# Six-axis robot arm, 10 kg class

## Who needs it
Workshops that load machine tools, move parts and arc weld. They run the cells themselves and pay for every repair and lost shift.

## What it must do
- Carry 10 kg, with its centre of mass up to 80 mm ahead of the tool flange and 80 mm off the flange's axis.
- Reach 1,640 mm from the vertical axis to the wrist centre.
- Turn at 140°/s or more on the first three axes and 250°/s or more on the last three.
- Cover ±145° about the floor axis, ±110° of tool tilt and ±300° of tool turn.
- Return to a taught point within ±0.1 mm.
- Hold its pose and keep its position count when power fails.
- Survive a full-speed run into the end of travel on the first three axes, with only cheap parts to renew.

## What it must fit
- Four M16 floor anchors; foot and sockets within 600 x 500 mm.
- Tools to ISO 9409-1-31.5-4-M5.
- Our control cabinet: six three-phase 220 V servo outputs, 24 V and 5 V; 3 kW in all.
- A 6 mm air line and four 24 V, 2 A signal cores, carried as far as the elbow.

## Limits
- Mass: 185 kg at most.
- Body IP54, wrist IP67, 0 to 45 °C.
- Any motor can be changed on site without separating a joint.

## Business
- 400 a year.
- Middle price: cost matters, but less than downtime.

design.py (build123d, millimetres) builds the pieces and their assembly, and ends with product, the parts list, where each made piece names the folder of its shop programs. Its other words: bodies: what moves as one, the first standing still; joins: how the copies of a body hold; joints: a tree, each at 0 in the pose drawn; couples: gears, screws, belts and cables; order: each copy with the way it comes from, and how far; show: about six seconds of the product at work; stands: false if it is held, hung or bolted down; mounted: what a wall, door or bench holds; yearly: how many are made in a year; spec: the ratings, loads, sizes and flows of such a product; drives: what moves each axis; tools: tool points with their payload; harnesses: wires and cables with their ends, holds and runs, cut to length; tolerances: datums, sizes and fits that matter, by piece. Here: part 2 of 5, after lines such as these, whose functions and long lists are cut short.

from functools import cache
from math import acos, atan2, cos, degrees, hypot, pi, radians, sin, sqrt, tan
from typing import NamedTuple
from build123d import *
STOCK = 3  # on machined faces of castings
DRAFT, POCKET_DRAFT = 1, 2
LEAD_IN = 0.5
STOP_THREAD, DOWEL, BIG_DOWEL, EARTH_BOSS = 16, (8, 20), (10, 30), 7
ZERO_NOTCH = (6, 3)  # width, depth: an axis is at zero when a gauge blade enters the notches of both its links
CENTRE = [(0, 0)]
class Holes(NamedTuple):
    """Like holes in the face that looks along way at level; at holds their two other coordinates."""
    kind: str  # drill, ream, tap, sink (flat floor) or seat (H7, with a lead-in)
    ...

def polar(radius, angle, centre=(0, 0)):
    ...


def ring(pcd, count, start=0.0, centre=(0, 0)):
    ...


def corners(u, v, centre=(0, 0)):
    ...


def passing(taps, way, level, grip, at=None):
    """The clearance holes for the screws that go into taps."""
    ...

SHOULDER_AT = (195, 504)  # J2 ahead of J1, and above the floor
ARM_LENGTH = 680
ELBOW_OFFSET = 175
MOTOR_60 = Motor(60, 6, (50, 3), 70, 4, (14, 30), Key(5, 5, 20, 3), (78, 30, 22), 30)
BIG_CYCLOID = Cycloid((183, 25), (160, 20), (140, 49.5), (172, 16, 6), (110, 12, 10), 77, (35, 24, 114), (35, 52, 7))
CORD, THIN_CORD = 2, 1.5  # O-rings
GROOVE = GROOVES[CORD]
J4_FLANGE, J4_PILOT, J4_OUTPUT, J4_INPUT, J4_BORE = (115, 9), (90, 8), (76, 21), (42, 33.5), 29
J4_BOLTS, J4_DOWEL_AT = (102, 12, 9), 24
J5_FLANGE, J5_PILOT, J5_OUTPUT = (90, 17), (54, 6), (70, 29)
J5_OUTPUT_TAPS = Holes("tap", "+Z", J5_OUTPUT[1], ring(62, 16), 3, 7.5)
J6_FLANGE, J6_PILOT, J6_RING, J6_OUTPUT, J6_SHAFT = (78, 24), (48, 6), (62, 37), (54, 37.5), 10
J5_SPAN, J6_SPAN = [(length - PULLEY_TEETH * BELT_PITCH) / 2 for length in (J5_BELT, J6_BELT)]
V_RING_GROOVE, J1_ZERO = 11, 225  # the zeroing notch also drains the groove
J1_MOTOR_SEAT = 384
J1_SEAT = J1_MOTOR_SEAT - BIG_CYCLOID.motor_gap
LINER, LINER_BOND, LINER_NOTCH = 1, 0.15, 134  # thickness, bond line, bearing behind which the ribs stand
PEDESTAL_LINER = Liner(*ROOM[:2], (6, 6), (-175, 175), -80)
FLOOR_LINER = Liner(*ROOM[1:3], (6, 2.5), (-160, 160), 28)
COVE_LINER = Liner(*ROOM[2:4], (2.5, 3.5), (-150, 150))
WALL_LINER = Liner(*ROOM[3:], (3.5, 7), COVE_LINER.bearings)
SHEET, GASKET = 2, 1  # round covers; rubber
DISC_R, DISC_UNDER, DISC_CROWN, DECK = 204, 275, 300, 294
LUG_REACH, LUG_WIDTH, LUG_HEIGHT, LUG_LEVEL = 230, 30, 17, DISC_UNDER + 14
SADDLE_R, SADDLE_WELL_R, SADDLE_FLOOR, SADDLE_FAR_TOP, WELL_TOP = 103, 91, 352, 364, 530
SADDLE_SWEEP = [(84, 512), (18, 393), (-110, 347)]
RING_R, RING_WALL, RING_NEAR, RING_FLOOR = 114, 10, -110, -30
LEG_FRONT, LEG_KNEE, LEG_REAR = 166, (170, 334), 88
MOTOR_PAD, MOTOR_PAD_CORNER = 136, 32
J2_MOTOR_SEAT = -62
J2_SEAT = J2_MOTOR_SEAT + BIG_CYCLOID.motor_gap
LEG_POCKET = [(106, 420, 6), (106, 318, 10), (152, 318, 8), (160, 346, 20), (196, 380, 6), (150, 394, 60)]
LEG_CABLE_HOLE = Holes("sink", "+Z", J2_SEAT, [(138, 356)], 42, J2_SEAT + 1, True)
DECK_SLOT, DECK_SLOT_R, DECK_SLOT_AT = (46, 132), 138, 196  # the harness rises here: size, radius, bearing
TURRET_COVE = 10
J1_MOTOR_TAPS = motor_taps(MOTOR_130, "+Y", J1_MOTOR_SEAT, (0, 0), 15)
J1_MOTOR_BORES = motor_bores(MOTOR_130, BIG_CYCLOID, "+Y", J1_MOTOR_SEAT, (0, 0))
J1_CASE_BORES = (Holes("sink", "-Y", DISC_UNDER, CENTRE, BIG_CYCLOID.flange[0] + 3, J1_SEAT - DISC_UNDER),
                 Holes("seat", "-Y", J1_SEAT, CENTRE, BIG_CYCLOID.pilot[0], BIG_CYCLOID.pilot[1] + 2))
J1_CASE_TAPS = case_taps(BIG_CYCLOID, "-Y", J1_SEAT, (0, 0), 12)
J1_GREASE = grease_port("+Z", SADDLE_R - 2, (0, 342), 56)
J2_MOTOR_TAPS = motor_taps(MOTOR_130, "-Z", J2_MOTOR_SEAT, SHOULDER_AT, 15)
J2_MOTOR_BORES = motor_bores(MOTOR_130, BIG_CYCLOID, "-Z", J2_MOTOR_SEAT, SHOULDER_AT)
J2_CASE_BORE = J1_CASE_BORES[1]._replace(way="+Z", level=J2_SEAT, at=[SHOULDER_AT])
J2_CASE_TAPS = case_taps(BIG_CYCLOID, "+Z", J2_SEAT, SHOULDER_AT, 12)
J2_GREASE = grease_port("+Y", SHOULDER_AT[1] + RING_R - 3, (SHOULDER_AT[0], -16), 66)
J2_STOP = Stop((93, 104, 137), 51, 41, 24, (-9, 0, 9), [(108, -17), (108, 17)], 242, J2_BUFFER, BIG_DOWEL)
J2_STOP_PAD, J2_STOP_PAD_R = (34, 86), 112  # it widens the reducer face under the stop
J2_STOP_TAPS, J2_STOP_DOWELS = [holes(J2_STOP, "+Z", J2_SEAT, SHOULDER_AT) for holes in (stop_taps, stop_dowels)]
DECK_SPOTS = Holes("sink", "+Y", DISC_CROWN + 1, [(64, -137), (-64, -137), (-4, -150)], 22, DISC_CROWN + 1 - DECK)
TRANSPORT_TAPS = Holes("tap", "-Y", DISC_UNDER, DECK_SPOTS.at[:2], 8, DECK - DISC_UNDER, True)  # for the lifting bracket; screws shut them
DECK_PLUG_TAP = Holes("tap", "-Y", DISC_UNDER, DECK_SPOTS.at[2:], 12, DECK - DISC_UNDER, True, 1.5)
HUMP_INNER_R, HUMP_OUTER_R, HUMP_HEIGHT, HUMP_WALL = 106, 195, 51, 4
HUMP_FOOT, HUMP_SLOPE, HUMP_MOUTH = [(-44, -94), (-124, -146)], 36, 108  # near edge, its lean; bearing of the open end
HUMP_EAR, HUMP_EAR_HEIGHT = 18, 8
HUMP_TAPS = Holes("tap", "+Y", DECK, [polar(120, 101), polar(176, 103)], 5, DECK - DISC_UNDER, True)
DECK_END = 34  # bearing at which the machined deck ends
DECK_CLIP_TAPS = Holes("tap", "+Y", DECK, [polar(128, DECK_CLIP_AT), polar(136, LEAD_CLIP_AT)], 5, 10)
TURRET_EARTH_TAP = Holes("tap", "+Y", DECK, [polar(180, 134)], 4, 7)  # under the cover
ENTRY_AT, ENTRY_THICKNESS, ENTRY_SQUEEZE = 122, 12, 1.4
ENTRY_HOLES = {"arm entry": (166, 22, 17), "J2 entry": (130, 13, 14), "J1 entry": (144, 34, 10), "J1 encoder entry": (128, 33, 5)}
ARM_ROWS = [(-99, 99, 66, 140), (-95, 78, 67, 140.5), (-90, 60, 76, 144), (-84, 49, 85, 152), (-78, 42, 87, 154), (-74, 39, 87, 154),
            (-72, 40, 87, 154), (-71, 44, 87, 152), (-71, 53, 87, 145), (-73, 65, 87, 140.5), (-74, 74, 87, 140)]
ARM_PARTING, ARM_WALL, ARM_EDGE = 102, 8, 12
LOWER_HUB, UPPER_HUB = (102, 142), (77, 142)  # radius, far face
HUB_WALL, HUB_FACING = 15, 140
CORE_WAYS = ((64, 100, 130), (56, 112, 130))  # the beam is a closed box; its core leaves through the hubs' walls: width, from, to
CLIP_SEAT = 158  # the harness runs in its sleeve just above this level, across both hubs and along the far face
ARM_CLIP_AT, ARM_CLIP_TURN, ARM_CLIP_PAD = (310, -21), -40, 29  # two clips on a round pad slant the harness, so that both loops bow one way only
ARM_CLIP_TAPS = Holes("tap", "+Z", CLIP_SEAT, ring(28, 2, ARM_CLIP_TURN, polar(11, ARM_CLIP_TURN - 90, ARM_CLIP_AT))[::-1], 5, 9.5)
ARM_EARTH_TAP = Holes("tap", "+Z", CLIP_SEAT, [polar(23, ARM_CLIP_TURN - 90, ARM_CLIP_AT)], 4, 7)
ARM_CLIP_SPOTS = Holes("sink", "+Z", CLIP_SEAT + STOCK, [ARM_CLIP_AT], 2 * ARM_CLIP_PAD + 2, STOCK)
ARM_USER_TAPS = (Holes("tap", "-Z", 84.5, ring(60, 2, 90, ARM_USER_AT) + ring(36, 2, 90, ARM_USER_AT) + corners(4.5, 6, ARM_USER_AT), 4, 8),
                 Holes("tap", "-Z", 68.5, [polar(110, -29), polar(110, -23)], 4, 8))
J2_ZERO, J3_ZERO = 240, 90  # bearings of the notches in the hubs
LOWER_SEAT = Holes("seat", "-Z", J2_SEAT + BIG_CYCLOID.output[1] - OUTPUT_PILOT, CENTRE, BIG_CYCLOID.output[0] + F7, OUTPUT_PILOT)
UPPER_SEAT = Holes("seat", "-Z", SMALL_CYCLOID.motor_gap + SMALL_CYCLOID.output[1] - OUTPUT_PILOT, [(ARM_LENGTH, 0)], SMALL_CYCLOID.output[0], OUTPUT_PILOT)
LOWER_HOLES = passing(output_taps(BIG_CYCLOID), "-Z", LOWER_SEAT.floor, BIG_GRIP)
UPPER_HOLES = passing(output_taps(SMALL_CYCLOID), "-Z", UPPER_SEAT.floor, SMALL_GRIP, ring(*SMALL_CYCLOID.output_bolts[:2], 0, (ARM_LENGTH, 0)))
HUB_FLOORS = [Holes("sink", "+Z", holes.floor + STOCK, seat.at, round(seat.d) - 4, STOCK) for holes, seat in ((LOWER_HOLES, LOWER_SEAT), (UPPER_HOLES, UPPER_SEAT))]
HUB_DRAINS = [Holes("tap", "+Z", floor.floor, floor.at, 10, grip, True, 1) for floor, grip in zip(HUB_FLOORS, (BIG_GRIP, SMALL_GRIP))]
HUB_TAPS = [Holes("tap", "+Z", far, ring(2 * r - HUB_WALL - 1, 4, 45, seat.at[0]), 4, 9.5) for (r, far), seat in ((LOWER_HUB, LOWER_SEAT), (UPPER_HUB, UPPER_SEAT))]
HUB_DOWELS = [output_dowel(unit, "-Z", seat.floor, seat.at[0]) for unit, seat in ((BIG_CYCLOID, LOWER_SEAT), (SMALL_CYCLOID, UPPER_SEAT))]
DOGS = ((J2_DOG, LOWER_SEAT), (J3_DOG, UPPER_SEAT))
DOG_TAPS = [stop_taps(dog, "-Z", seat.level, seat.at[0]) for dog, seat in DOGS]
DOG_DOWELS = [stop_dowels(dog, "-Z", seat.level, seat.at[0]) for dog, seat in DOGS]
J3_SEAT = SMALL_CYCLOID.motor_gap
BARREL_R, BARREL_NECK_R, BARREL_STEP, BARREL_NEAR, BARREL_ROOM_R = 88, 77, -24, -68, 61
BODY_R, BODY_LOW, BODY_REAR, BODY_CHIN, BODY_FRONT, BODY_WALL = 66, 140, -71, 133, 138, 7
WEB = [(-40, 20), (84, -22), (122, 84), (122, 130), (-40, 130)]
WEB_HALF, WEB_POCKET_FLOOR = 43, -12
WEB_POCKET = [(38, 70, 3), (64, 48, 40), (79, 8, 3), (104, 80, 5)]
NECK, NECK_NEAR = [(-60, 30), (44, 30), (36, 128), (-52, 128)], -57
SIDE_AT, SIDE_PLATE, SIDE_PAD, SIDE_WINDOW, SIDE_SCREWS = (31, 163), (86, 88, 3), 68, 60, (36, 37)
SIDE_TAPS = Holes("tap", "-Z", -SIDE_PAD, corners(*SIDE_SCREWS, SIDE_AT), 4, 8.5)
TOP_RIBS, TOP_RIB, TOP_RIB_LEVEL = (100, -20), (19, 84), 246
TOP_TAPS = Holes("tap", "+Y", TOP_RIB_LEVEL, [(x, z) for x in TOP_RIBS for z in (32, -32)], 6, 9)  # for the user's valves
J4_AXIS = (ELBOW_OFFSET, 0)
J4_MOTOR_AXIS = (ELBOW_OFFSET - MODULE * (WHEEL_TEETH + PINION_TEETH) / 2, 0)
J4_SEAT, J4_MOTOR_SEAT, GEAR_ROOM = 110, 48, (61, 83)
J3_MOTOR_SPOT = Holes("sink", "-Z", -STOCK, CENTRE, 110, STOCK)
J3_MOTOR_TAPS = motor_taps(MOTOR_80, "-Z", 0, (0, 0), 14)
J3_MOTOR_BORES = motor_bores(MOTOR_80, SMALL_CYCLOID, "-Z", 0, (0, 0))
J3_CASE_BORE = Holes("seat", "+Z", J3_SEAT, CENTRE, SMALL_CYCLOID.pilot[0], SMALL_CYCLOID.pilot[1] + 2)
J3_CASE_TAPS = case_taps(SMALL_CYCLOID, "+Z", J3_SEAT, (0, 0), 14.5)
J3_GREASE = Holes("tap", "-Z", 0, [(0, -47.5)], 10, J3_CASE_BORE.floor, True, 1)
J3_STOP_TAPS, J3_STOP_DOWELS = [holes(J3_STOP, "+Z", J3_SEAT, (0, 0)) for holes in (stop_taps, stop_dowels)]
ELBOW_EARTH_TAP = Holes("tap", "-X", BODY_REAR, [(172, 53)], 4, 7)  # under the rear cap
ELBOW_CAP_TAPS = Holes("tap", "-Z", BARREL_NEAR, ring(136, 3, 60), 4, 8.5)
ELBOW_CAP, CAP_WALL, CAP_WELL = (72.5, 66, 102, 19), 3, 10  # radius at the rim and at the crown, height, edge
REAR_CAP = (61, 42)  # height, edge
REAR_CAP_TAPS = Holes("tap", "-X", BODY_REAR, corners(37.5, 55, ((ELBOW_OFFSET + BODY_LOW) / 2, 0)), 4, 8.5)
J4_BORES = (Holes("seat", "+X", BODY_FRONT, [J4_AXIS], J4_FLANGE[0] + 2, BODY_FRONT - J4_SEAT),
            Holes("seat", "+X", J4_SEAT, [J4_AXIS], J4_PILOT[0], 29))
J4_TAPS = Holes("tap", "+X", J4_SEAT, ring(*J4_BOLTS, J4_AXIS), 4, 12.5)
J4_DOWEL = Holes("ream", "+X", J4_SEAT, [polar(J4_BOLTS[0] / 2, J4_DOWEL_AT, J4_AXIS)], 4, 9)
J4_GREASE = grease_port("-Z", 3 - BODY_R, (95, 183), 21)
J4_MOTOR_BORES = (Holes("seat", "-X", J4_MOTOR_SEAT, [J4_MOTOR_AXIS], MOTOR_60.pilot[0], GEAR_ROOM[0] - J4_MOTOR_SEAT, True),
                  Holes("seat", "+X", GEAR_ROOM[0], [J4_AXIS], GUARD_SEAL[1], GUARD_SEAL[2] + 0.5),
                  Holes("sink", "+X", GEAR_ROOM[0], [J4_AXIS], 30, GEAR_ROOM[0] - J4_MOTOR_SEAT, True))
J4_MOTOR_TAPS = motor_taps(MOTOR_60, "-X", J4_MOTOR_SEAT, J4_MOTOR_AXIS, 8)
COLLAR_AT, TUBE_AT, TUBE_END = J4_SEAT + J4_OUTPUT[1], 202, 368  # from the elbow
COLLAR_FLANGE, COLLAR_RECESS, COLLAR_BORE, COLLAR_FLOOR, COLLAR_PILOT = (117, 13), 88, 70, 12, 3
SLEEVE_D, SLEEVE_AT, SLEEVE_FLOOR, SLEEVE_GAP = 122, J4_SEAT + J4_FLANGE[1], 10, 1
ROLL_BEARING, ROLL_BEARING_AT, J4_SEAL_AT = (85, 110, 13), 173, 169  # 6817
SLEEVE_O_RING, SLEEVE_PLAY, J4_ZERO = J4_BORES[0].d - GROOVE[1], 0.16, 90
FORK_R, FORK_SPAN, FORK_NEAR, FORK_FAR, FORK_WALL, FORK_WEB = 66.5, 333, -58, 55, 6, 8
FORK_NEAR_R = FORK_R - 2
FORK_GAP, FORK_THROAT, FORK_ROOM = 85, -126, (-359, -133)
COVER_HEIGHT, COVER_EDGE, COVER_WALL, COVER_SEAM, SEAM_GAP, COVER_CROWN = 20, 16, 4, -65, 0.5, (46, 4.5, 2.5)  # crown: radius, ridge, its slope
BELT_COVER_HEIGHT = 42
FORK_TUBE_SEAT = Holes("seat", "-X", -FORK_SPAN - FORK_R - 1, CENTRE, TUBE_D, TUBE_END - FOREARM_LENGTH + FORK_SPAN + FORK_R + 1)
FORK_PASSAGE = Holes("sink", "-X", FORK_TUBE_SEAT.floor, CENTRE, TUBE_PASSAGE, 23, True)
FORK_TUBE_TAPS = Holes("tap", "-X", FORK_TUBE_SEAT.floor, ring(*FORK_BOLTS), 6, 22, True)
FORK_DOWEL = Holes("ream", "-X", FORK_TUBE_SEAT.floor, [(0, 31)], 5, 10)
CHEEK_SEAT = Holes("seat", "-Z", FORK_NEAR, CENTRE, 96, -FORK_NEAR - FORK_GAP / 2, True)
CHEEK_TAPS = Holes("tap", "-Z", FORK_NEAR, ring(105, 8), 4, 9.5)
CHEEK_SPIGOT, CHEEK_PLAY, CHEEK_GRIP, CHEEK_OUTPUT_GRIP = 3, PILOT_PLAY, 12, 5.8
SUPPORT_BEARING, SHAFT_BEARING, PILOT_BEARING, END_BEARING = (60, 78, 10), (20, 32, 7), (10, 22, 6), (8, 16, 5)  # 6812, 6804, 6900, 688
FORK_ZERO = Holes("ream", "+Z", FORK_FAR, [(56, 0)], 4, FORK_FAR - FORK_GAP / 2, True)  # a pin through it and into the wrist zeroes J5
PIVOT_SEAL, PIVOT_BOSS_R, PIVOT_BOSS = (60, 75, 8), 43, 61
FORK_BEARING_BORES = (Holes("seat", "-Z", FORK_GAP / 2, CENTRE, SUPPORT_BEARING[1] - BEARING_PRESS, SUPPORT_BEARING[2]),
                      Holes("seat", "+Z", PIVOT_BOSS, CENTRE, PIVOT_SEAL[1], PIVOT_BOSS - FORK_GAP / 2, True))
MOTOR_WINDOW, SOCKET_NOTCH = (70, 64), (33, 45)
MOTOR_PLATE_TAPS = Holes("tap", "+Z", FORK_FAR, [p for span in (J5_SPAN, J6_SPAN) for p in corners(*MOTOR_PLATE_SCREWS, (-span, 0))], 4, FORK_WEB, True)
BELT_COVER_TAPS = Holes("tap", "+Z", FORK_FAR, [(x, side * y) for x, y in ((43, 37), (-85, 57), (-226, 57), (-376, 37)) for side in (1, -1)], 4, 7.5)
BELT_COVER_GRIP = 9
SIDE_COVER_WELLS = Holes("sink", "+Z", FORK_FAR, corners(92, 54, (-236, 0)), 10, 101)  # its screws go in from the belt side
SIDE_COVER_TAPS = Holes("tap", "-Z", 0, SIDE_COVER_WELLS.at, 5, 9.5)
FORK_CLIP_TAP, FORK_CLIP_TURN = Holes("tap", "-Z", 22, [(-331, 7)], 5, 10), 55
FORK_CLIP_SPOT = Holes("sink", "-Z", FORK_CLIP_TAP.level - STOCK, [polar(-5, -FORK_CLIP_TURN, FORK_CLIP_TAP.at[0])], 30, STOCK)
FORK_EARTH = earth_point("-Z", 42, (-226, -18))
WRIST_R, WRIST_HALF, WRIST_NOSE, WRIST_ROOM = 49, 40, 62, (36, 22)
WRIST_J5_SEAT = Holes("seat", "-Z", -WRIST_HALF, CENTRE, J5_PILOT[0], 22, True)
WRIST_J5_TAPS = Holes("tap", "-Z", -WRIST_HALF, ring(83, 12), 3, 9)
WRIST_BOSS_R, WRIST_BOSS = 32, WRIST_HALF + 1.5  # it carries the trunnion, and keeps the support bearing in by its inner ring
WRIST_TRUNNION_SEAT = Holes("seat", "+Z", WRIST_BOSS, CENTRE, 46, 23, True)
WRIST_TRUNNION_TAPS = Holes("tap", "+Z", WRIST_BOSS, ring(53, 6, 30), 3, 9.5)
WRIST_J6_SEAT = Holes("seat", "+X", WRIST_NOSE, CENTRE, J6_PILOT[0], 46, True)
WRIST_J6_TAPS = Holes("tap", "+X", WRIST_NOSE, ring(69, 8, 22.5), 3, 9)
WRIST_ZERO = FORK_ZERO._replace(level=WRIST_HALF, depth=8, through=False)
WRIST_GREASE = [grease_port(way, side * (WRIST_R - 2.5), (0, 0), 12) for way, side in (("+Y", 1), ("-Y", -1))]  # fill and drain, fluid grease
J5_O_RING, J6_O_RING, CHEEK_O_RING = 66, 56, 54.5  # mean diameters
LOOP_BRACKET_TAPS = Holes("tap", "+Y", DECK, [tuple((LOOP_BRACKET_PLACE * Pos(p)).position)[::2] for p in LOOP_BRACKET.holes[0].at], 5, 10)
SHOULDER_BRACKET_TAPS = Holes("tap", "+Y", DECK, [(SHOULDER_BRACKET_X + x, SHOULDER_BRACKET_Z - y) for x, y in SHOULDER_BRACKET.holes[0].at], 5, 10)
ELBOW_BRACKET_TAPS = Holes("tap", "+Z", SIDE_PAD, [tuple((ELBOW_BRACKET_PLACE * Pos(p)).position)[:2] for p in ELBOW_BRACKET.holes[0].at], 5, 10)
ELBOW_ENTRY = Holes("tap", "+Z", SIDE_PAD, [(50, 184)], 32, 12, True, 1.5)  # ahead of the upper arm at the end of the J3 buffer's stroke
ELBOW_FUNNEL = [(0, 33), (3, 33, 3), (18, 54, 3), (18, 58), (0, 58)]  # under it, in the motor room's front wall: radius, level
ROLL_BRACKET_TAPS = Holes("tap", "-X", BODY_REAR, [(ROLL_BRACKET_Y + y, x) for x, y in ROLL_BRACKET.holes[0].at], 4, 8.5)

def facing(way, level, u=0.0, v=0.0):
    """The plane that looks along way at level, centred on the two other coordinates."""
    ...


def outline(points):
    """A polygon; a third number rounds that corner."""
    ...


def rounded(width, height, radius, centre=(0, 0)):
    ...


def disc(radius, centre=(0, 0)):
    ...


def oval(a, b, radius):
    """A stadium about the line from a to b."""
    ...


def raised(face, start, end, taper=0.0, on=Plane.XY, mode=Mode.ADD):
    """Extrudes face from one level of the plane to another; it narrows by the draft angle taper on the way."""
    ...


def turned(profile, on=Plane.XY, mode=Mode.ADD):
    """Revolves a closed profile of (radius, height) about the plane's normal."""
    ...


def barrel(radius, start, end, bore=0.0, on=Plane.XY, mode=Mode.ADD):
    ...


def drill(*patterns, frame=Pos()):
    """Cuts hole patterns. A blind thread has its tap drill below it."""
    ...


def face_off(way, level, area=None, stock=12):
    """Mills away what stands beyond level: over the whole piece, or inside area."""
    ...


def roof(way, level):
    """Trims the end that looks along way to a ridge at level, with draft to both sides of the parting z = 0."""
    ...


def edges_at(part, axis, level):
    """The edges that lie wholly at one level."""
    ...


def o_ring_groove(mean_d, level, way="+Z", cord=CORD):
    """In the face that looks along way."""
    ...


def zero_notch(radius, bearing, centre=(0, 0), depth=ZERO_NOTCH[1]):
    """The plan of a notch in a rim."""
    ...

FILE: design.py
def liner_edges(liner, height, notched=False):
    """(radius, z) of its two edges, so high above its bonded side."""
    start, end = Vector(liner.start), Vector(liner.end)
    along, notch = (end - start).normalized(), liner.notch * notched
    lift = along.rotate(Axis.Z, 90) * (LINER_BOND + height)
    return [tuple(p + lift)[:2] for p in (start + along * (liner.margins[0] + max(notch, 0)), end - along * (liner.margins[1] - min(notch, 0)))]


def liner_spans(liner):
    """From bearing, to bearing, and whether it is notched there."""
    first, final = liner.bearings
    return [(first, -LINER_NOTCH, True), (-LINER_NOTCH, LINER_NOTCH, False), (LINER_NOTCH, final, True)] if liner.notch else [(first, final, False)]


def glide_sheet(liner):
    def swept(section, start, end, mode):
        revolve(Rot(0, 0, start) * Plane.XZ.location * outline(section), Axis.Z, end - start, mode=mode)

    whole, edge = liner._replace(margins=(0, 0), notch=0), int(liner.notch < 0)
    notch = [liner_edges(sheet, height * LINER, True)[edge] for sheet, height in ((liner, -1), (liner, 2), (whole, 2), (whole, -1))]
    with BuildPart() as sheet:
        swept(liner_edges(liner, 0) + liner_edges(liner, LINER)[::-1], *liner.bearings, Mode.ADD)
        for start, end, notched in liner_spans(liner):
            if notched:
                swept(notch, start, end, Mode.SUBTRACT)
    return sheet.part


def make_pedestal_liner():
    return glide_sheet(PEDESTAL_LINER)


def make_floor_liner():
    return glide_sheet(FLOOR_LINER)


def make_cove_liner():
    return glide_sheet(COVE_LINER)


def make_wall_liner():
    return glide_sheet(WALL_LINER)


# ================================================================ turret

def shoulder_outline(inset, foot):
    """The shoulder ring and the leg under it."""
    r, knee = RING_R - inset, (LEG_KNEE[0] - inset, LEG_KNEE[1] + inset / 2)
    heel = (LEG_REAR + inset, foot)

    def touch(p, side):
        dx, dy = p[0] - SHOULDER_AT[0], p[1] - SHOULDER_AT[1]
        return polar(r, degrees(atan2(dy, dx) + side * acos(r / hypot(dx, dy))), SHOULDER_AT)

    with BuildSketch() as sketch:
        with BuildLine():
            Polyline(touch(heel, -1), heel, (LEG_FRONT - inset, foot), knee, touch(knee, 1))
            ThreePointArc(touch(knee, 1), polar(r, 90, SHOULDER_AT), touch(heel, -1))
        make_face()
        fillet(sketch.vertices().sort_by_distance((*knee, 0))[0], 24)
        fillet(sketch.vertices().group_by(Axis.Y)[0], 8)
    return sketch.face()


@cache
def saddle():
    """The wall round the J1 reducer, which sweeps up to the shoulder ring on the near side."""
    with BuildSketch() as sweep_down:
        with BuildLine():
            ThreePointArc(*SADDLE_SWEEP)
            Polyline(SADDLE_SWEEP[2], (SADDLE_SWEEP[2][0], DISC_UNDER), (SADDLE_R + 6, DISC_UNDER), (SADDLE_R + 6, SADDLE_SWEEP[0][1]), SADDLE_SWEEP[0])
        make_face()
    with BuildPart() as side:
        raised(sweep_down.face(), 0, -SADDLE_R - 2, DRAFT)
        raised(sweep_down.face(), 0, SADDLE_R + 2, DRAFT)
    with BuildPart() as wall:
        turned([(0, DISC_UNDER + 6), (SADDLE_R, DISC_UNDER + 6), (SADDLE_R, SADDLE_FAR_TOP, 4), (0, SADDLE_FAR_TOP + 12)], facing("+Y", 0))
        raised(outline([(SADDLE_R, 0), (-SADDLE_R + 1, 0), (-SADDLE_R + 1, -4), (0, -SADDLE_R), (SADDLE_R, -SADDLE_R)]), -DISC_UNDER - 6, -SADDLE_SWEEP[0][1], on=Plane.XZ)
        revolve(outline(corners(SADDLE_R / 2, 80, (-SADDLE_R / 2, SADDLE_FAR_TOP))), Axis((0, 0, 0), (0, -1, 0)), 90)
        add(side.part, mode=Mode.INTERSECT)
    return wall.part


def motor_pad(margin, centre=(0, 0)):
    return rounded(MOTOR_PAD + 2 * margin, MOTOR_PAD + 2 * margin, MOTOR_PAD_CORNER, centre)


def stop_pad(margin=0):
    plan = rounded(J2_STOP_PAD[0] + 2 * margin, J2_STOP_PAD[1] + 2 * margin, 9 + margin, (J2_STOP_PAD_R, 0))
    return plan.rotate(Axis.Z, J2_STOP.bearing).translate(SHOULDER_AT)


@cache
def shoulder():
    with BuildPart() as ring_and_leg:
        raised(shoulder_outline(0, DISC_UNDER + 4), 0, RING_NEAR, DRAFT)
        fillet(edges_at(ring_and_leg, Axis.Z, RING_NEAR), 4)
        raised(shoulder_outline(0, DISC_UNDER + 4), 0, J2_SEAT - 2, DRAFT)
        raised(disc(RING_R - 0.5, SHOULDER_AT), J2_SEAT - 3, J2_SEAT + STOCK, DRAFT)
        raised(stop_pad(), J2_SEAT - 3, J2_SEAT + STOCK, DRAFT)
    return ring_and_leg.part


def turret_coves():
    """The blends from the saddle and from both sides of the leg into the deck."""
    foot, top, reach = DISC_CROWN - 2.2, DISC_CROWN + TURRET_COVE + 2, TURRET_COVE + 2
    with BuildPart() as coves:
        turned([(0, foot), (SADDLE_R + reach + 2, foot), (SADDLE_R, foot + 0.5, reach), (SADDLE_R - 0.5, top), (0, top)], facing("+Y", 0))
        for wall, side in ((LEG_FRONT + 1.5, 1), (LEG_REAR - 0.6, -1)):
            cove = [(-3, foot - 1), (reach, foot - 1), (reach, DISC_CROWN - 0.3), (0, DISC_CROWN, TURRET_COVE), (-0.5, top), (-3, top)]
            extrude(outline([(wall + side * u, *rest) for u, *rest in cove]), -RING_NEAR - 4, dir=(-side * tan(radians(DRAFT)), -tan(radians(DRAFT)), -1))
    return coves.part


@cache
def turret_outside():
    with BuildPart() as recess:
        raised(shoulder_outline(RING_WALL + 2, DISC_CROWN + 8), RING_NEAR - 1, RING_FLOOR, 1.5)
        fillet(edges_at(recess, Axis.Z, RING_FLOOR), 4)
        raised(outline(LEG_POCKET), RING_NEAR - 1, 0, DRAFT)
    with BuildPart() as turret:
        turned([(0, DISC_UNDER - 10), (DISC_R, DISC_UNDER - 10), (DISC_R, DISC_CROWN + 0.5, 8), (0, DISC_CROWN + 0.5)], facing("+Y", 0))
        roof("+Y", DISC_CROWN)
        roof("-Y", DISC_UNDER - 5.5)
        for side in (1, -1):
            raised(rounded(44, LUG_HEIGHT, 3, (LUG_REACH - 22, LUG_LEVEL)), 0, side * LUG_WIDTH / 2, POCKET_DRAFT)
        add([saddle(), shoulder(), turret_coves()])
        add(recess.part, mode=Mode.SUBTRACT)
        raised(motor_pad(1, SHOULDER_AT), RING_FLOOR + 1, J2_MOTOR_SEAT - STOCK, POCKET_DRAFT)
    return turret.part


@cache
def shoulder_room():
    """The J2 reducer's room."""
    pilot, depth, floor = J2_CASE_BORE.d / 2 - STOCK, J2_CASE_BORE.depth, 24 - BIG_CYCLOID.motor_gap
    with BuildPart() as room:
        turned([(0, STOCK), (pilot, STOCK), (pilot - 1, -depth, 3), (56, -depth - 2, 6), (52, floor, 8), (0, floor)], facing("+Z", J2_SEAT, *SHOULDER_AT))
    return room.part


WELL = [(0, SADDLE_FLOOR), (SADDLE_WELL_R, SADDLE_FLOOR, 3), (SADDLE_WELL_R, WELL_TOP), (0, WELL_TOP)]


@cache
def turret_well():
    """The room round the J1 motor and its pad."""
    with BuildPart() as well:
        turned(WELL, facing("+Y", 0))
        raised(motor_pad(0), -SADDLE_FLOOR + 1, -J1_MOTOR_SEAT - STOCK, DRAFT, Plane.XZ, Mode.SUBTRACT)
        add(shoulder(), mode=Mode.SUBTRACT)
    return well.part


@cache
def turret_room():
    """The J1 reducer's room, open below."""
    flange, pilot = [holes.d / 2 - STOCK for holes in J1_CASE_BORES]
    top = J1_CASE_BORES[1].floor
    with BuildPart() as room:
        turned([(0, DISC_UNDER - 8), (flange, DISC_UNDER - 8), (flange, J1_SEAT - STOCK, 3), (pilot, J1_SEAT - STOCK), (pilot, top, 3),
                (56, top + 2, 6), (52, J1_MOTOR_SEAT - 24, 8), (0, J1_MOTOR_SEAT - 24)], facing("+Y", 0))
    return room.part


@cache
def turret_casting():
    with BuildPart() as turret:
        add(turret_outside())
        barrel(SADDLE_WELL_R - 4, SADDLE_FLOOR - 12, J1_MOTOR_SEAT + 8, on=facing("+Y", 0))
        add([turret_well(), turret_room(), shoulder_room()], mode=Mode.SUBTRACT)
    return turret.part


def hump_plan(inner, outer, end, margin=0.0):
    """The part of a ring between the hump's near edge and the bearing end."""
    a, b = [Vector(p) + Vector(0, -margin) for p in HUMP_FOOT]
    start, stop = a - (b - a) * 0.4, b + (b - a) * 2
    with BuildSketch() as plan:
        Circle(outer)
        Circle(inner, mode=Mode.SUBTRACT)
        Polygon((0, 0), polar(400, end), (-400, 400), (-400, stop.Y), (stop.X, stop.Y), (start.X, start.Y), align=None, mode=Mode.INTERSECT)
    return plan.face()


def deck_plan():
    plan = hump_plan(SADDLE_R + 1.5, DISC_R + 14, DECK_END, 12)
    return plan.fillet_2d(8.5, plan.vertices())


def deck_slot():
    return rounded(*DECK_SLOT, 11, (DECK_SLOT_R, 0)).rotate(Axis.Z, DECK_SLOT_AT)


def turret_notches():
    return zero_notch(DISC_R, -J1_ZERO, depth=DISC_R - HUMP_OUTER_R - 1), zero_notch(RING_R, J2_ZERO + 90, SHOULDER_AT)


def make_turret():
    with BuildPart() as turret:
        add(turret_casting())
        face_off("-Y", DISC_UNDER)
        face_off("+Y", DECK, deck_plan())
        for through in (deck_slot(), turret_notches()[0]):
            face_off("+Y", DISC_UNDER, through, DECK - DISC_UNDER)
        face_off("+Z", J2_SEAT - ZERO_NOTCH[0], turret_notches()[1])
        face_off("+Y", J1_MOTOR_SEAT, motor_pad(2))
        face_off("-Z", J2_MOTOR_SEAT, motor_pad(2, SHOULDER_AT))
        face_off("+Z", J2_SEAT, disc(RING_R + 2, SHOULDER_AT))
        face_off("+Z", J2_SEAT, stop_pad(2))
        drill(*J1_CASE_BORES, J1_CASE_TAPS, TRANSPORT_TAPS, DECK_PLUG_TAP)
        drill(*J1_MOTOR_BORES, J1_MOTOR_TAPS, DECK_SPOTS, HUMP_TAPS, DECK_CLIP_TAPS, TURRET_EARTH_TAP, LOOP_BRACKET_TAPS, SHOULDER_BRACKET_TAPS, *J2_GREASE)
        drill(*J2_MOTOR_BORES, J2_MOTOR_TAPS)
        drill(J2_CASE_BORE, J2_CASE_TAPS, J2_STOP_TAPS, J2_STOP_DOWELS, LEG_CABLE_HOLE, *J1_GREASE)
    return turret.part


def hump_section(inset, low):
    top = HUMP_HEIGHT - inset
    return outline([(HUMP_INNER_R + inset, low), (HUMP_OUTER_R - inset, low), (HUMP_OUTER_R - inset - 2, top, 4), (HUMP_INNER_R + inset + 2, top, 3)])


@cache
def hump_body(inset):
    """The hump, or with an inset its room. Its Y is the turret's -Z, and it stands on z = 0."""
    a, b = [Vector(x, -z) for x, z in HUMP_FOOT]
    outward = (b - a).normalized().cross(Vector(0, 0, 1))
    slope = Plane(a, z_dir=outward * cos(radians(HUMP_SLOPE)) + Vector(0, 0, sin(radians(HUMP_SLOPE)))).offset(-inset)
    with BuildPart() as hump:
        revolve(Rot(0, 0, 100) * Plane.XZ.location * hump_section(inset, -2 - inset), Axis.Z, 262 - HUMP_MOUTH)
        split(bisect_by=slope, keep=Keep.BOTTOM)
        split(bisect_by=Plane((0, 0, 0), z_dir=(*polar(1, 90 - HUMP_MOUTH), tan(radians(POCKET_DRAFT)))), keep=Keep.BOTTOM)
    return hump.part


@cache
def turret_cover_body(inset):
    """With the two screw ears at its mouth."""
    with BuildPart() as cover:
        add(hump_body(inset))
        for root, (x, z) in zip((HUMP_INNER_R + 11, HUMP_OUTER_R - 11), HUMP_TAPS.at):
            ear = oval(polar(root, -HUMP_MOUTH - 5), (x, -z), HUMP_EAR / 2)
            raised(ear, -2, HUMP_EAR_HEIGHT, POCKET_DRAFT, mode=Mode.SUBTRACT if inset else Mode.ADD)
    return cover.part


HUMP_HOLES = passing(HUMP_TAPS, "-Z", 0, HUMP_EAR_HEIGHT, [(x, -z) for x, z in HUMP_TAPS.at])


def make_turret_cover():
    with BuildPart() as cover:
        add(turret_cover_body(0))
        add(turret_cover_body(HUMP_WALL), mode=Mode.SUBTRACT)
        face_off("-Z", 0)
        drill(HUMP_HOLES)
    return cover.part


ENTRY_WAYS = [Holes("drill", "-Z", 0, [(r, height)], d, ENTRY_THICKNESS, True) for r, height, d in ENTRY_HOLES.values()]


def make_entry_seal():
    # A knife slit from the edge to each hole lets the branches in; it closes, and is not drawn
    return plate(hump_section(HUMP_WALL - ENTRY_SQUEEZE, 0), ENTRY_THICKNESS, *ENTRY_WAYS)


# ================================================================ upper arm

def halved(rows):
    """With a row between each two, on a curve that never overshoots them."""
    rates = [[v - u for u, v in zip(a, b)] for a, b in zip(rows, rows[1:])]
    slopes = [rates[0], *([2 * p * q / (p + q) if p * q > 0 else 0 for p, q in zip(a, b)] for a, b in zip(rates, rates[1:])), rates[-1]]
    between = [[(u + v) / 2 + (p - q) / 8 for u, v, p, q in zip(*ends)] for ends in zip(rows, rows[1:], slopes, slopes[1:])]
    return [row for pair in zip(rows, between) for row in pair] + rows[-1:]


def arm_beam(inset):
    """The waisted beam between the hubs, or with an inset its room."""
    rows, sections = halved(ARM_ROWS), []
    for k, (front, rear, near, far) in enumerate(rows):
        front, rear, near, far, edge = front + inset, rear - inset, near + inset, far - inset, ARM_EDGE - inset
        low, high = [abs(level - ARM_PARTING) * tan(radians(POCKET_DRAFT)) for level in (near, far)]
        section = outline([(front, ARM_PARTING), (front + low, near, edge), (rear - low, near, edge),
                           (rear, ARM_PARTING), (rear - high, far, edge), (front + high, far, edge)])
        sections.append(Plane.YZ.offset(k * ARM_LENGTH / (len(rows) - 1)) * section)
    with BuildPart() as beam:
        loft(sections)
    return beam.part


def dog_pad(dog, seat, margin):
    inner, middle, outer = dog.radii
    plan = corners((outer - inner) / 2 + 3 + margin, middle * sin(radians(dog.half)) + margin, ((inner + outer) / 2 - 3, 0))
    return outline([(*polar(u, dog.bearing, polar(v, dog.bearing + 90, seat.at[0])), 3 + margin) for u, v in plan])


@cache
def upper_arm_outside():
    """The hubs' rims are cast level with the clip pad, so that the casting lies flat for its first set-up."""
    with BuildPart() as arm:
        add(arm_beam(0))
        for (r, _), (dog, seat) in zip((LOWER_HUB, UPPER_HUB), DOGS):
            hub, near = facing("+Z", 0, *seat.at[0]), seat.level - STOCK
            turned([(0, near), (r - 1, near, 5), (r, ARM_PARTING), (r - 1.2, ARM_CLIP_SPOTS.level), (0, ARM_CLIP_SPOTS.level)], hub)
            raised(dog_pad(dog, seat, 2), near + 24, near - 0.5, POCKET_DRAFT)
        raised(disc(ARM_CLIP_PAD, ARM_CLIP_AT), CLIP_SEAT - 10, ARM_CLIP_SPOTS.level, 5)
    return arm.part


@cache
def hub_cups():
    """The rooms of the output screws' heads."""
    with BuildPart() as cups:
        for (r, _), floor in zip((LOWER_HUB, UPPER_HUB), HUB_FLOORS):
            turned([(0, floor.level), (r - HUB_WALL - 1.5, floor.level, 6), (r - HUB_WALL, ARM_CLIP_SPOTS.level), (0, ARM_CLIP_SPOTS.level)], facing("+Z", 0, *floor.at[0]))
    return cups.solids().sort_by(Axis.X)


@cache
def upper_arm_room():
    with BuildPart() as room:
        add(arm_beam(ARM_WALL))
        split(bisect_by=Plane.YZ.offset(LOWER_HUB[0] - HUB_WALL - 26))
        split(bisect_by=Plane.YZ.offset(ARM_LENGTH - UPPER_HUB[0] + HUB_WALL + 12), keep=Keep.BOTTOM)
        for (r, _), seat in zip((LOWER_HUB, UPPER_HUB), (LOWER_SEAT, UPPER_SEAT)):
            raised(disc(r - 5, seat.at[0]), 50, 200, mode=Mode.SUBTRACT)
        for dog, seat in DOGS:
            raised(dog_pad(dog, seat, 0), seat.level, seat.level + 25, POCKET_DRAFT, mode=Mode.SUBTRACT)
        for taps in ARM_USER_TAPS:
            raised(oval(*taps.at[:2], 11), taps.level, taps.level + 14, POCKET_DRAFT, mode=Mode.SUBTRACT)
        for (width, low, high), start, end in zip(CORE_WAYS, (70, ARM_LENGTH - 45), (LOWER_HUB[0] + 4, ARM_LENGTH - UPPER_HUB[0] - 4)):
            raised(rounded(width, high - low, 8, (0, (low + high) / 2)), start, end, on=Plane.YZ)
    return room.part


def hub_notches():
    return [zero_notch(r - 1, bearing, seat.at[0]) for (r, _), bearing, seat in ((LOWER_HUB, J2_ZERO, LOWER_SEAT), (UPPER_HUB, J3_ZERO, UPPER_SEAT))]

def make_upper_arm():
    with BuildPart() as arm:
        add(upper_arm_outside())
        add([upper_arm_room(), *hub_cups()], mode=Mode.SUBTRACT)
        for (r, far), seat, notch in zip((LOWER_HUB, UPPER_HUB), (LOWER_SEAT, UPPER_SEAT), hub_notches()):
            face_off("-Z", seat.level, disc(HUB_FACING, seat.at[0]))
            face_off("-Z", seat.level + ZERO_NOTCH[0], notch)
            face_off("+Z", far, disc(r + 1, seat.at[0]), ARM_CLIP_SPOTS.level - far)
        drill(LOWER_SEAT, UPPER_SEAT, LOWER_HOLES, UPPER_HOLES, *HUB_DOWELS, *DOG_TAPS, *DOG_DOWELS, *ARM_USER_TAPS)
        drill(*HUB_FLOORS, *HUB_DRAINS, *HUB_TAPS, ARM_CLIP_SPOTS, ARM_CLIP_TAPS, ARM_EARTH_TAP)
    return arm.part


# ================================================================ elbow

def body_section(inset=0.0):
    return oval((BODY_LOW, 0), J4_AXIS, BODY_R - inset)


@cache
def elbow_outside():
    pilot = J3_CASE_BORE.d / 2 - STOCK
    near = BARREL_NEAR - STOCK
    with BuildPart() as elbow:
        raised(body_section(), BODY_REAR - STOCK, BODY_FRONT, on=Plane.YZ)
        roof("+X", BODY_CHIN)
        fillet([e for e in elbow.edges() if e.center().X > BODY_CHIN - 3 and abs(e.center().Z) > 1], 9)
        turned([(0, -30), (BODY_R - 0.5, -30), (BODY_R - 0.5, STOCK, 4), (0, STOCK + 2)], facing("+X", BODY_FRONT, *J4_AXIS))
        turned([(0, near), (BARREL_NECK_R - 1, near, 4), (BARREL_NECK_R, BARREL_STEP - 12, 8), (BARREL_R - 0.5, BARREL_STEP, 10),
                (BARREL_R, 0), (BARREL_R - 1, J3_SEAT + STOCK), (0, J3_SEAT + STOCK)])
        for plan, end, edge in ((WEB, WEB_HALF, 5), (WEB, -WEB_HALF, 5), (NECK, NECK_NEAR, 12)):
            with BuildPart(mode=Mode.PRIVATE) as web:
                raised(outline([(*p, 14) for p in plan]), 0, end, DRAFT)
                fillet(edges_at(web, Axis.Z, end), edge)
            add(web.part)
        raised(outline(WEB_POCKET), -WEB_HALF - 16, WEB_POCKET_FLOOR, POCKET_DRAFT, mode=Mode.SUBTRACT)
        for side in (1, -1):
            raised(rounded(SIDE_PLATE[0] + 5, SIDE_PLATE[1] + 5, 10, SIDE_AT), side * 45, side * (SIDE_PAD + STOCK), 4)
        for x in TOP_RIBS:
            half, reach = TOP_RIB[0] / 2, TOP_RIB[1] / 2
            plan = [(x + half, 0), (x + half - 1, reach, 8), (x - half + 1, reach, 8), (x - half, 0), (x - half + 1, -reach, 8), (x + half - 1, -reach, 8)]
            raised(outline(plan), -ELBOW_OFFSET - 40, -TOP_RIB_LEVEL - 2 * STOCK, on=Plane.XZ)
        roof("+Y", TOP_RIB_LEVEL + STOCK)
        turned([(0, near - 1), (BARREL_ROOM_R + 1, near - 1), (BARREL_ROOM_R - 1, -STOCK, 4), (0, -STOCK)], mode=Mode.SUBTRACT)
        turned([(0, J3_SEAT + 4), (pilot, J3_SEAT + 4), (pilot - 1, J3_CASE_BORE.floor + 2, 3), (0, J3_CASE_BORE.floor + 2)], mode=Mode.SUBTRACT)
    return elbow.part


def j4_motor_pad(margin=0.0):
    return rounded(MOTOR_60.size + 2 * margin, MOTOR_60.size + 2 * margin, 10 + margin, J4_MOTOR_AXIS)


@cache
def elbow_room():
    """Room of the J4 motor and the harness, with the side window and the way down to the J3 motor."""
    with BuildPart() as room:
        raised(body_section(BODY_WALL), BODY_REAR - STOCK, J4_MOTOR_SEAT + 2, on=Plane.YZ)
        fillet(edges_at(room, Axis.X, J4_MOTOR_SEAT + 2), 3)
        raised(j4_motor_pad(), J4_MOTOR_SEAT + 3, J4_MOTOR_SEAT - 2, on=Plane.YZ, mode=Mode.SUBTRACT)
        for y, z in REAR_CAP_TAPS.at + ELBOW_EARTH_TAP.at:
            raised(oval((y, z), (y, 1.2 * z), 6), BODY_REAR - 4, BODY_REAR + 16, on=Plane.YZ, mode=Mode.SUBTRACT)
        raised(rounded(30, 32, 6, (ROLL_BRACKET_TAPS.at[0][0] + 9, 0)), BODY_REAR - 4, BODY_REAR + 14, on=Plane.YZ, mode=Mode.SUBTRACT)
        for at in SIDE_TAPS.at:
            raised(disc(6, at), -SIDE_PAD, 20 - SIDE_PAD, mode=Mode.SUBTRACT)
        raised(rounded(SIDE_WINDOW, SIDE_WINDOW, 10, SIDE_AT), -44, -SIDE_PAD - STOCK)
        turned(ELBOW_FUNNEL, facing("+Z", 0, *ELBOW_ENTRY.at[0]))
        raised(rounded(46, 32, 10, (-4, -33)), -45, -122, on=Plane.XZ)
    return room.part


@cache
def gear_room():
    flange, pilot = [holes.d / 2 - STOCK for holes in J4_BORES]
    with BuildPart() as room:
        turned([(0, GEAR_ROOM[0]), (38, GEAR_ROOM[0], 3), (pilot, GEAR_ROOM[1]), (pilot, J4_SEAT + STOCK), (flange, J4_SEAT + STOCK, 3),
                (flange, BODY_FRONT + 6), (0, BODY_FRONT + 6)], facing("+X", 0, *J4_AXIS))
        raised(rounded(64, 64, 8, J4_MOTOR_AXIS), *GEAR_ROOM, on=Plane.YZ)
    return room.part


def elbow_notch():
    return zero_notch(BARREL_R - 1, J3_ZERO + 90)


def make_elbow_housing():
    with BuildPart() as elbow:
        add(elbow_outside())
        add([elbow_room(), gear_room()], mode=Mode.SUBTRACT)
        face_off("-X", BODY_REAR, body_section(-2))
        face_off("-X", J4_MOTOR_SEAT, j4_motor_pad(1))
        face_off("+X", BODY_FRONT)
        face_off("-Z", BARREL_NEAR)
        face_off("+Z", SIDE_PAD)
        face_off("+Z", J3_SEAT, disc(BARREL_R + 1))
        face_off("+Z", J3_SEAT - ZERO_NOTCH[0], elbow_notch())
        face_off("+Y", TOP_RIB_LEVEL)
        drill(J3_MOTOR_SPOT, *J3_MOTOR_BORES, J3_MOTOR_TAPS, J3_GREASE, ELBOW_CAP_TAPS, SIDE_TAPS, *J4_GREASE)
        drill(J3_CASE_BORE, J3_CASE_TAPS, J3_STOP_TAPS, J3_STOP_DOWELS, ELBOW_BRACKET_TAPS, ELBOW_ENTRY)
        drill(*J4_BORES, J4_TAPS, J4_DOWEL, *J4_MOTOR_BORES, J4_MOTOR_TAPS, REAR_CAP_TAPS, ELBOW_EARTH_TAP, ROLL_BRACKET_TAPS, TOP_TAPS)
    return elbow.part


def cap_wells(screws, inset):
    """Scallops that run down a cap's side to its screw heads."""
    for x, y in screws:
        well = oval((x, y), (1.4 * x, 1.4 * y), CAP_WELL / 2 + 2 + inset)
        raised(well, 115, CAP_WALL - 2 * inset, DRAFT, mode=Mode.SUBTRACT)


@cache
def elbow_cap_body(inset):
    rim, crown, height, edge = [size - inset for size in ELBOW_CAP]
    with BuildPart() as cap:
        turned([(0, 0), (rim, 0), (rim - 0.6, 16, 8), (crown + 2, 26, 8), (crown, height, edge), (0, height)])
        cap_wells(ELBOW_CAP_TAPS.at, inset)
    return cap.part


REAR_CAP_SCREWS = [(y - (ELBOW_OFFSET + BODY_LOW) / 2, z) for y, z in REAR_CAP_TAPS.at]


@cache
def rear_cap_body(inset):
    half = (ELBOW_OFFSET - BODY_LOW) / 2
    with BuildPart() as cap:
        raised(oval((-half, 0), (half, 0), BODY_R - inset), 0, REAR_CAP[0] - inset, POCKET_DRAFT)
        fillet(edges_at(cap, Axis.Z, REAR_CAP[0] - inset), REAR_CAP[1] - inset)
        cap_wells(REAR_CAP_SCREWS, inset)
    return cap.part


ELBOW_CAP_HOLES, REAR_CAP_HOLES = passing(ELBOW_CAP_TAPS, "-Z", 0, CAP_WALL), passing(REAR_CAP_TAPS, "-Z", 0, CAP_WALL, REAR_CAP_SCREWS)


def make_elbow_cap():
    with BuildPart() as cap:
        add(elbow_cap_body(0))
        add(elbow_cap_body(CAP_WALL), mode=Mode.SUBTRACT)
        drill(ELBOW_CAP_HOLES)
    return cap.part


def make_rear_cap():
    with BuildPart() as cap:
        add(rear_cap_body(0))
        add(rear_cap_body(CAP_WALL), mode=Mode.SUBTRACT)
        drill(REAR_CAP_HOLES)
    return cap.part


def make_elbow_cap_gasket():
    return plate(disc(ELBOW_CAP[0]), GASKET, ELBOW_CAP_HOLES, windows=[disc(BARREL_ROOM_R + 2)])


def make_rear_cap_gasket():
    ends = ring(ELBOW_OFFSET - BODY_LOW, 2)
    with BuildSketch() as opening:
        add(oval(*ends, BODY_R - BODY_WALL))
        add([oval((x, y), (x, 1.2 * y), 6) for x, y in REAR_CAP_SCREWS], mode=Mode.SUBTRACT)
    return plate(oval(*ends, BODY_R), GASKET, REAR_CAP_HOLES, windows=[opening.face()])


# ================================================================ fork and wrist; the origin is the wrist centre

def fork_plan(radius):
    return oval((-FORK_SPAN, 0), (0, 0), radius)


@cache
def fork_outside():
    floor, half = FORK_FAR - FORK_WEB, FORK_NEAR_R - FORK_WALL + 1
    with BuildSketch() as mouth:
        add(fork_plan(half))
        add(outline([(x, y) for x, y in zip(FORK_ROOM + FORK_ROOM[::-1], (-FORK_R, -FORK_R, FORK_R, FORK_R))]), mode=Mode.INTERSECT)
        for x, y in SIDE_COVER_WELLS.at:
            end = -1 if x < -FORK_SPAN / 2 else 1
            add(rounded(60, 40, 8, (x + end * 22, y + 12 * y / abs(y))), mode=Mode.SUBTRACT)
        fillet([v for v in mouth.vertices() if abs(abs(v.Y) - half) < 1e-3 or min(abs(v.X - x) for x in FORK_ROOM) < 1e-3], 5)
    with BuildPart() as fork:
        raised(fork_plan(FORK_R), FORK_FAR + STOCK, FORK_NEAR - STOCK, DRAFT)
        raised(disc(PIVOT_BOSS_R + STOCK), FORK_FAR, PIVOT_BOSS + STOCK, POCKET_DRAFT)
        raised(mouth.face(), FORK_NEAR - STOCK, floor, DRAFT, mode=Mode.SUBTRACT)
        raised(oval(*ring(10, 2, -FORK_CLIP_TURN, FORK_CLIP_SPOT.at[0]), 8), floor + 1, FORK_CLIP_SPOT.level, POCKET_DRAFT)
        raised(disc(EARTH_BOSS, FORK_EARTH[0].at[0]), floor + 1, FORK_EARTH[0].level, POCKET_DRAFT)
    return fork.part


@cache
def fork_gap():
    """The room between the cheeks, in which the wrist swings."""
    reach = FORK_R + 24
    with BuildPart() as gap:
        raised(outline([(FORK_THROAT, -FORK_GAP / 2, 14), (reach, -FORK_GAP / 2), (reach, FORK_GAP / 2), (FORK_THROAT, FORK_GAP / 2, 14)]), -reach, reach, on=Plane.XZ)
    return gap.part


def motor_windows():
    """Each passes a wrist motor with its sockets."""
    (x, y), (notch, top) = [size / 2 for size in MOTOR_WINDOW], SOCKET_NOTCH
    half = [(x, -y), (x, y), (notch / 2, y), (notch / 2, top)]
    return [outline([(u - span, v, 5.5) for u, v in half + [(-u, v) for u, v in half[::-1]]]) for span in (J5_SPAN, J6_SPAN)]


def belt_face(span=FORK_SPAN):
    """All round the seal's boss, and back along the fork by span."""
    return oval((-span, 0), (0, 0), FORK_R + 4).cut(disc(PIVOT_BOSS_R))


SIDE_COVER_HOLES = passing(SIDE_COVER_TAPS, "-Z", FORK_NEAR, SIDE_COVER_WELLS.floor - FORK_NEAR)


def make_fork():
    with BuildPart() as fork:
        add(fork_outside())
        add(fork_gap(), mode=Mode.SUBTRACT)
        face_off("+Z", PIVOT_BOSS)
        face_off("+Z", FORK_FAR, belt_face())
        face_off("-Z", FORK_NEAR)
        for window in motor_windows():
            face_off("+Z", FORK_FAR - FORK_WEB - 1, window)
        drill(*FORK_BEARING_BORES, FORK_ZERO, MOTOR_PLATE_TAPS, BELT_COVER_TAPS, SIDE_COVER_WELLS)
        drill(CHEEK_SEAT, CHEEK_TAPS, SIDE_COVER_HOLES, FORK_CLIP_SPOT, FORK_CLIP_TAP, *FORK_EARTH)
        drill(FORK_TUBE_SEAT, FORK_PASSAGE, FORK_TUBE_TAPS, FORK_DOWEL)
    return fork.part


def cover_body(radius, height, inset=0.0):
    """An oval lid standing on z = 0 with stock under it, or with an inset its room."""
    with BuildPart() as lid:
        raised(fork_plan(radius - inset), -CHEEK_SPIGOT - 2, height - inset, DRAFT)
        fillet(edges_at(lid, Axis.Z, height - inset), COVER_EDGE - inset)
    return lid.part


@cache
def side_cover_room():
    with BuildPart() as room:
        add(cover_body(FORK_NEAR_R, COVER_HEIGHT, COVER_WALL))
        split(bisect_by=Plane((COVER_SEAM - 5, 0, 0), z_dir=(-1, 0, -0.04)))
        for x, y in SIDE_COVER_TAPS.at:
            raised(oval((x, y), (x, 1.3 * y), 7), COVER_HEIGHT, -6, POCKET_DRAFT, mode=Mode.SUBTRACT)
    return room.part


@cache
def side_cover_outside():
    # The panel has a crease along its middle; it rises toward the rear end and runs out at the seam
    tilt = Plane((-FORK_SPAN, 0, COVER_HEIGHT), x_dir=(1, 0, 0), z_dir=(0, 0, 1)).rotated((0, 0.95, 0))
    with BuildPart() as panel:
        raised(oval((0, 0), (FORK_SPAN, 0), COVER_CROWN[0] + 2), -1, COVER_CROWN[1] + 1, 62, tilt)
        for side in (1, -1):
            split(bisect_by=Plane(tilt.location * Pos(0, 0, COVER_CROWN[1]) * Rot(side * COVER_CROWN[2], 0, 0)), keep=Keep.BOTTOM)
    with BuildPart() as cover:
        add([cover_body(FORK_NEAR_R, COVER_HEIGHT), panel.part])
        split(bisect_by=Plane((COVER_SEAM + 2, 0, 0), z_dir=(-1, 0, -0.04)))
        split(bisect_by=Plane.XY.offset(-2))
    return cover.part


def make_side_cover():
    with BuildPart() as cover:
        add(side_cover_outside())
        add(side_cover_room(), mode=Mode.SUBTRACT)
        face_off("-Z", 0)
        face_off("+X", COVER_SEAM - SEAM_GAP)
        drill(SIDE_COVER_TAPS)
    return cover.part


@cache
def cheek_plate_casting():
    with BuildPart() as plate:
        add(cover_body(FORK_NEAR_R, COVER_HEIGHT))
        split(bisect_by=Plane((COVER_SEAM - 2.5, 0, 0), z_dir=(1, 0, -0.04)))
    return plate.part


CHEEK_BORES = (Holes("sink", "-Z", -CHEEK_SPIGOT, CENTRE, J5_FLANGE[0] + 2, CHEEK_SPIGOT + 4),
               Holes("seat", "-Z", 4, CENTRE, J5_OUTPUT[0], WRIST_HALF + J5_OUTPUT[1] + FORK_NEAR - 4))
CHEEK_BEARING_SEAT = Holes("seat", "-Z", CHEEK_BORES[1].floor, CENTRE, END_BEARING[1], END_BEARING[2] + 0.7)  # the J5 drive shaft floats here
CHEEK_HOLES = (passing(CHEEK_TAPS, "-Z", 0, CHEEK_GRIP), passing(J5_OUTPUT_TAPS, "-Z", CHEEK_BORES[1].floor, CHEEK_OUTPUT_GRIP))
CHEEK_SINKS = [Holes("sink", "+Z", COVER_HEIGHT, holes.at, d, COVER_HEIGHT - holes.floor) for holes, d in zip(CHEEK_HOLES, (8, 6))]


def cheek_face():
    """The joint face round the spigot."""
    return rounded(150, 150, 11).cut(disc((CHEEK_SEAT.d - CHEEK_PLAY) / 2))


def make_cheek_plate():
    with BuildPart() as plate:
        add(cheek_plate_casting())
        face_off("-Z", -CHEEK_SPIGOT)
        face_off("-Z", 0, cheek_face())
        face_off("-X", COVER_SEAM)
        drill(*CHEEK_BORES, CHEEK_BEARING_SEAT, *CHEEK_HOLES, *CHEEK_SINKS)
        o_ring_groove(CHEEK_O_RING, CHEEK_BORES[1].floor, "-Z", THIN_CORD)
    return plate.part


def cover_lobes(radius):
    """Round each screw of the belt cover, out to the rim."""
    inward = [Vector(min(max(x, -FORK_SPAN), 0), 0) for x, _ in BELT_COVER_TAPS.at]
    return [oval(p, tuple(Vector(p) + (Vector(p) - c) * 0.3)[:2], radius) for p, c in zip(BELT_COVER_TAPS.at, inward)]


def zero_lobe():
    """Shuts the hole of the J5 zeroing pin."""
    return oval(FORK_ZERO.at[0], (FORK_R, 0), FORK_ZERO.d)


@cache
def belt_cover_room():
    with BuildPart() as room:
        add(cover_body(FORK_R, BELT_COVER_HEIGHT, COVER_WALL))
        for lobe in [*cover_lobes(9.5), zero_lobe()]:
            raised(lobe, BELT_COVER_HEIGHT, -6, DRAFT, mode=Mode.SUBTRACT)
    return room.part


@cache
def belt_cover_outside():
    with BuildPart() as cover:
        add(cover_body(FORK_R, BELT_COVER_HEIGHT))
        for lobe in cover_lobes(9.5 - COVER_WALL):
            raised(lobe, BELT_COVER_HEIGHT, BELT_COVER_GRIP + 2, DRAFT, mode=Mode.SUBTRACT)
        split(bisect_by=Plane.XY.offset(-2))
    return cover.part


BELT_COVER_HOLES = passing(BELT_COVER_TAPS, "-Z", 0, BELT_COVER_GRIP)
BELT_COVER_SINKS = Holes("sink", "+Z", BELT_COVER_GRIP + 2, BELT_COVER_TAPS.at, 8, 2)


def make_belt_cover():
    with BuildPart() as cover:
        add(belt_cover_outside())
        add(belt_cover_room(), mode=Mode.SUBTRACT)
        face_off("-Z", 0)
        drill(BELT_COVER_HOLES, BELT_COVER_SINKS)
    return cover.part


def make_belt_cover_gasket():
    with BuildSketch() as opening:
        add(fork_plan(FORK_R - COVER_WALL - 1))
        add([*cover_lobes(7), zero_lobe()], mode=Mode.SUBTRACT)
    with BuildPart() as gasket:
        raised(fork_plan(FORK_R - 0.3), 0, GASKET)
        raised(opening.face(), 0, GASKET, mode=Mode.SUBTRACT)
        drill(BELT_COVER_HOLES)
    return gasket.part


@cache
def wrist_outside():
    half = WRIST_HALF + STOCK
    with BuildPart() as wrist:
        turned([(0, -half), (WRIST_R - 1, -half), (WRIST_R, 0), (WRIST_R - 1, half), (0, half)])
        turned([(0, 0), (J6_FLANGE[0] / 2, 0), (J6_FLANGE[0] / 2, WRIST_NOSE + 2), (0, WRIST_NOSE + 5)], facing("+X", 0))
    return wrist.part


@cache
def wrist_room():
    r, half = WRIST_ROOM
    neck, end = WRIST_TRUNNION_SEAT.d / 2 - STOCK, WRIST_HALF + STOCK
    with BuildPart() as room:
        turned([(0, -end), (neck, -end), (neck, -half), (r, -half, 8), (r, half, 8), (neck, half), (neck, end), (0, end)])
        barrel(neck - 1, 0, WRIST_NOSE + 6, on=facing("+X", 0))
    return room.part


def wrist_far_face():
    return disc(WRIST_NOSE + 8).cut(disc(WRIST_BOSS_R))


def make_wrist_housing():
    with BuildPart() as wrist:
        add(wrist_outside())
        add(wrist_room(), mode=Mode.SUBTRACT)
        face_off("+Z", WRIST_BOSS)
        face_off("+Z", WRIST_HALF, wrist_far_face())
        face_off("-Z", -WRIST_HALF)
        face_off("+X", WRIST_NOSE)
        drill(WRIST_J5_SEAT, WRIST_J5_TAPS, WRIST_TRUNNION_SEAT, WRIST_TRUNNION_TAPS, WRIST_J6_SEAT, WRIST_J6_TAPS)
        drill(WRIST_ZERO, *WRIST_GREASE[0], *WRIST_GREASE[1])
        o_ring_groove(J5_O_RING, -WRIST_HALF, "-Z")
        o_ring_groove(J6_O_RING, WRIST_NOSE, "+X")
    return wrist.part


# ================================================================ turned pieces; profiles are (radius, z)

def bearing_seat(bearing, mouth, way, bore):
    """From its mouth inward: lead-in, seat and shoulder."""
    r, depth = bearing[1] / 2, bearing[2]
    return [(r + LEAD_IN, mouth), (r, mouth + way * LEAD_IN), (r, mouth + way * depth), (bore / 2, mouth + way * depth)]


def seal_lead_in(radius, end, drop):
    """The cone to DIN 3760 that opens a seal's lip."""
    return [(radius - drop, end), (radius, end + 2.5 * drop)]


SLEEVE_LENGTH, SLEEVE_STEP, SLEEVE_R = TUBE_AT - SLEEVE_GAP - SLEEVE_AT, BODY_FRONT + SLEEVE_GAP - SLEEVE_AT, (J4_BORES[0].d - SLEEVE_PLAY) / 2
SLEEVE_OUTSIDE = [(SLEEVE_R - LEAD_IN, 0), (SLEEVE_R, LEAD_IN), (SLEEVE_R, SLEEVE_STEP), (SLEEVE_D / 2 - 1, SLEEVE_STEP), (SLEEVE_D / 2, SLEEVE_STEP + 1), (SLEEVE_D / 2, SLEEVE_LENGTH)]
SKIRT_R, SKIRT_Z = (COLLAR_FLANGE[0] + SLEEVE_GAP) / 2, SLEEVE_LENGTH - COLLAR_FLANGE[1]
SLEEVE_INSIDE = [(SKIRT_R, SLEEVE_LENGTH), (SKIRT_R, SKIRT_Z), *bearing_seat((0, ROLL_BEARING[1], SKIRT_Z - SLEEVE_FLOOR), SKIRT_Z, -1, J4_PILOT[0])]
SLEEVE_PILOT = [(J4_PILOT[0] / 2, LEAD_IN), (J4_PILOT[0] / 2 + LEAD_IN, 0)]
SLEEVE_HOLES = (passing(J4_TAPS, "-Z", 0, SLEEVE_FLOOR, ring(*J4_BOLTS)),
                Holes("ream", "-Z", 0, [polar(J4_BOLTS[0] / 2, J4_DOWEL_AT)], J4_DOWEL.d, SLEEVE_FLOOR, True))


def make_bearing_sleeve():
    with BuildPart() as sleeve:
        turned(SLEEVE_OUTSIDE + SLEEVE_INSIDE + SLEEVE_PILOT)
        barrel(SLEEVE_R, (SLEEVE_FLOOR - GROOVE[0]) / 2, (SLEEVE_FLOOR + GROOVE[0]) / 2, (SLEEVE_O_RING - GROOVE[1]) / 2, mode=Mode.SUBTRACT)
        drill(*SLEEVE_HOLES)
        face_off("+Z", SLEEVE_LENGTH - ZERO_NOTCH[0], zero_notch(SLEEVE_D / 2, J4_ZERO))
    return sleeve.part


COLLAR_LENGTH = TUBE_AT - COLLAR_AT
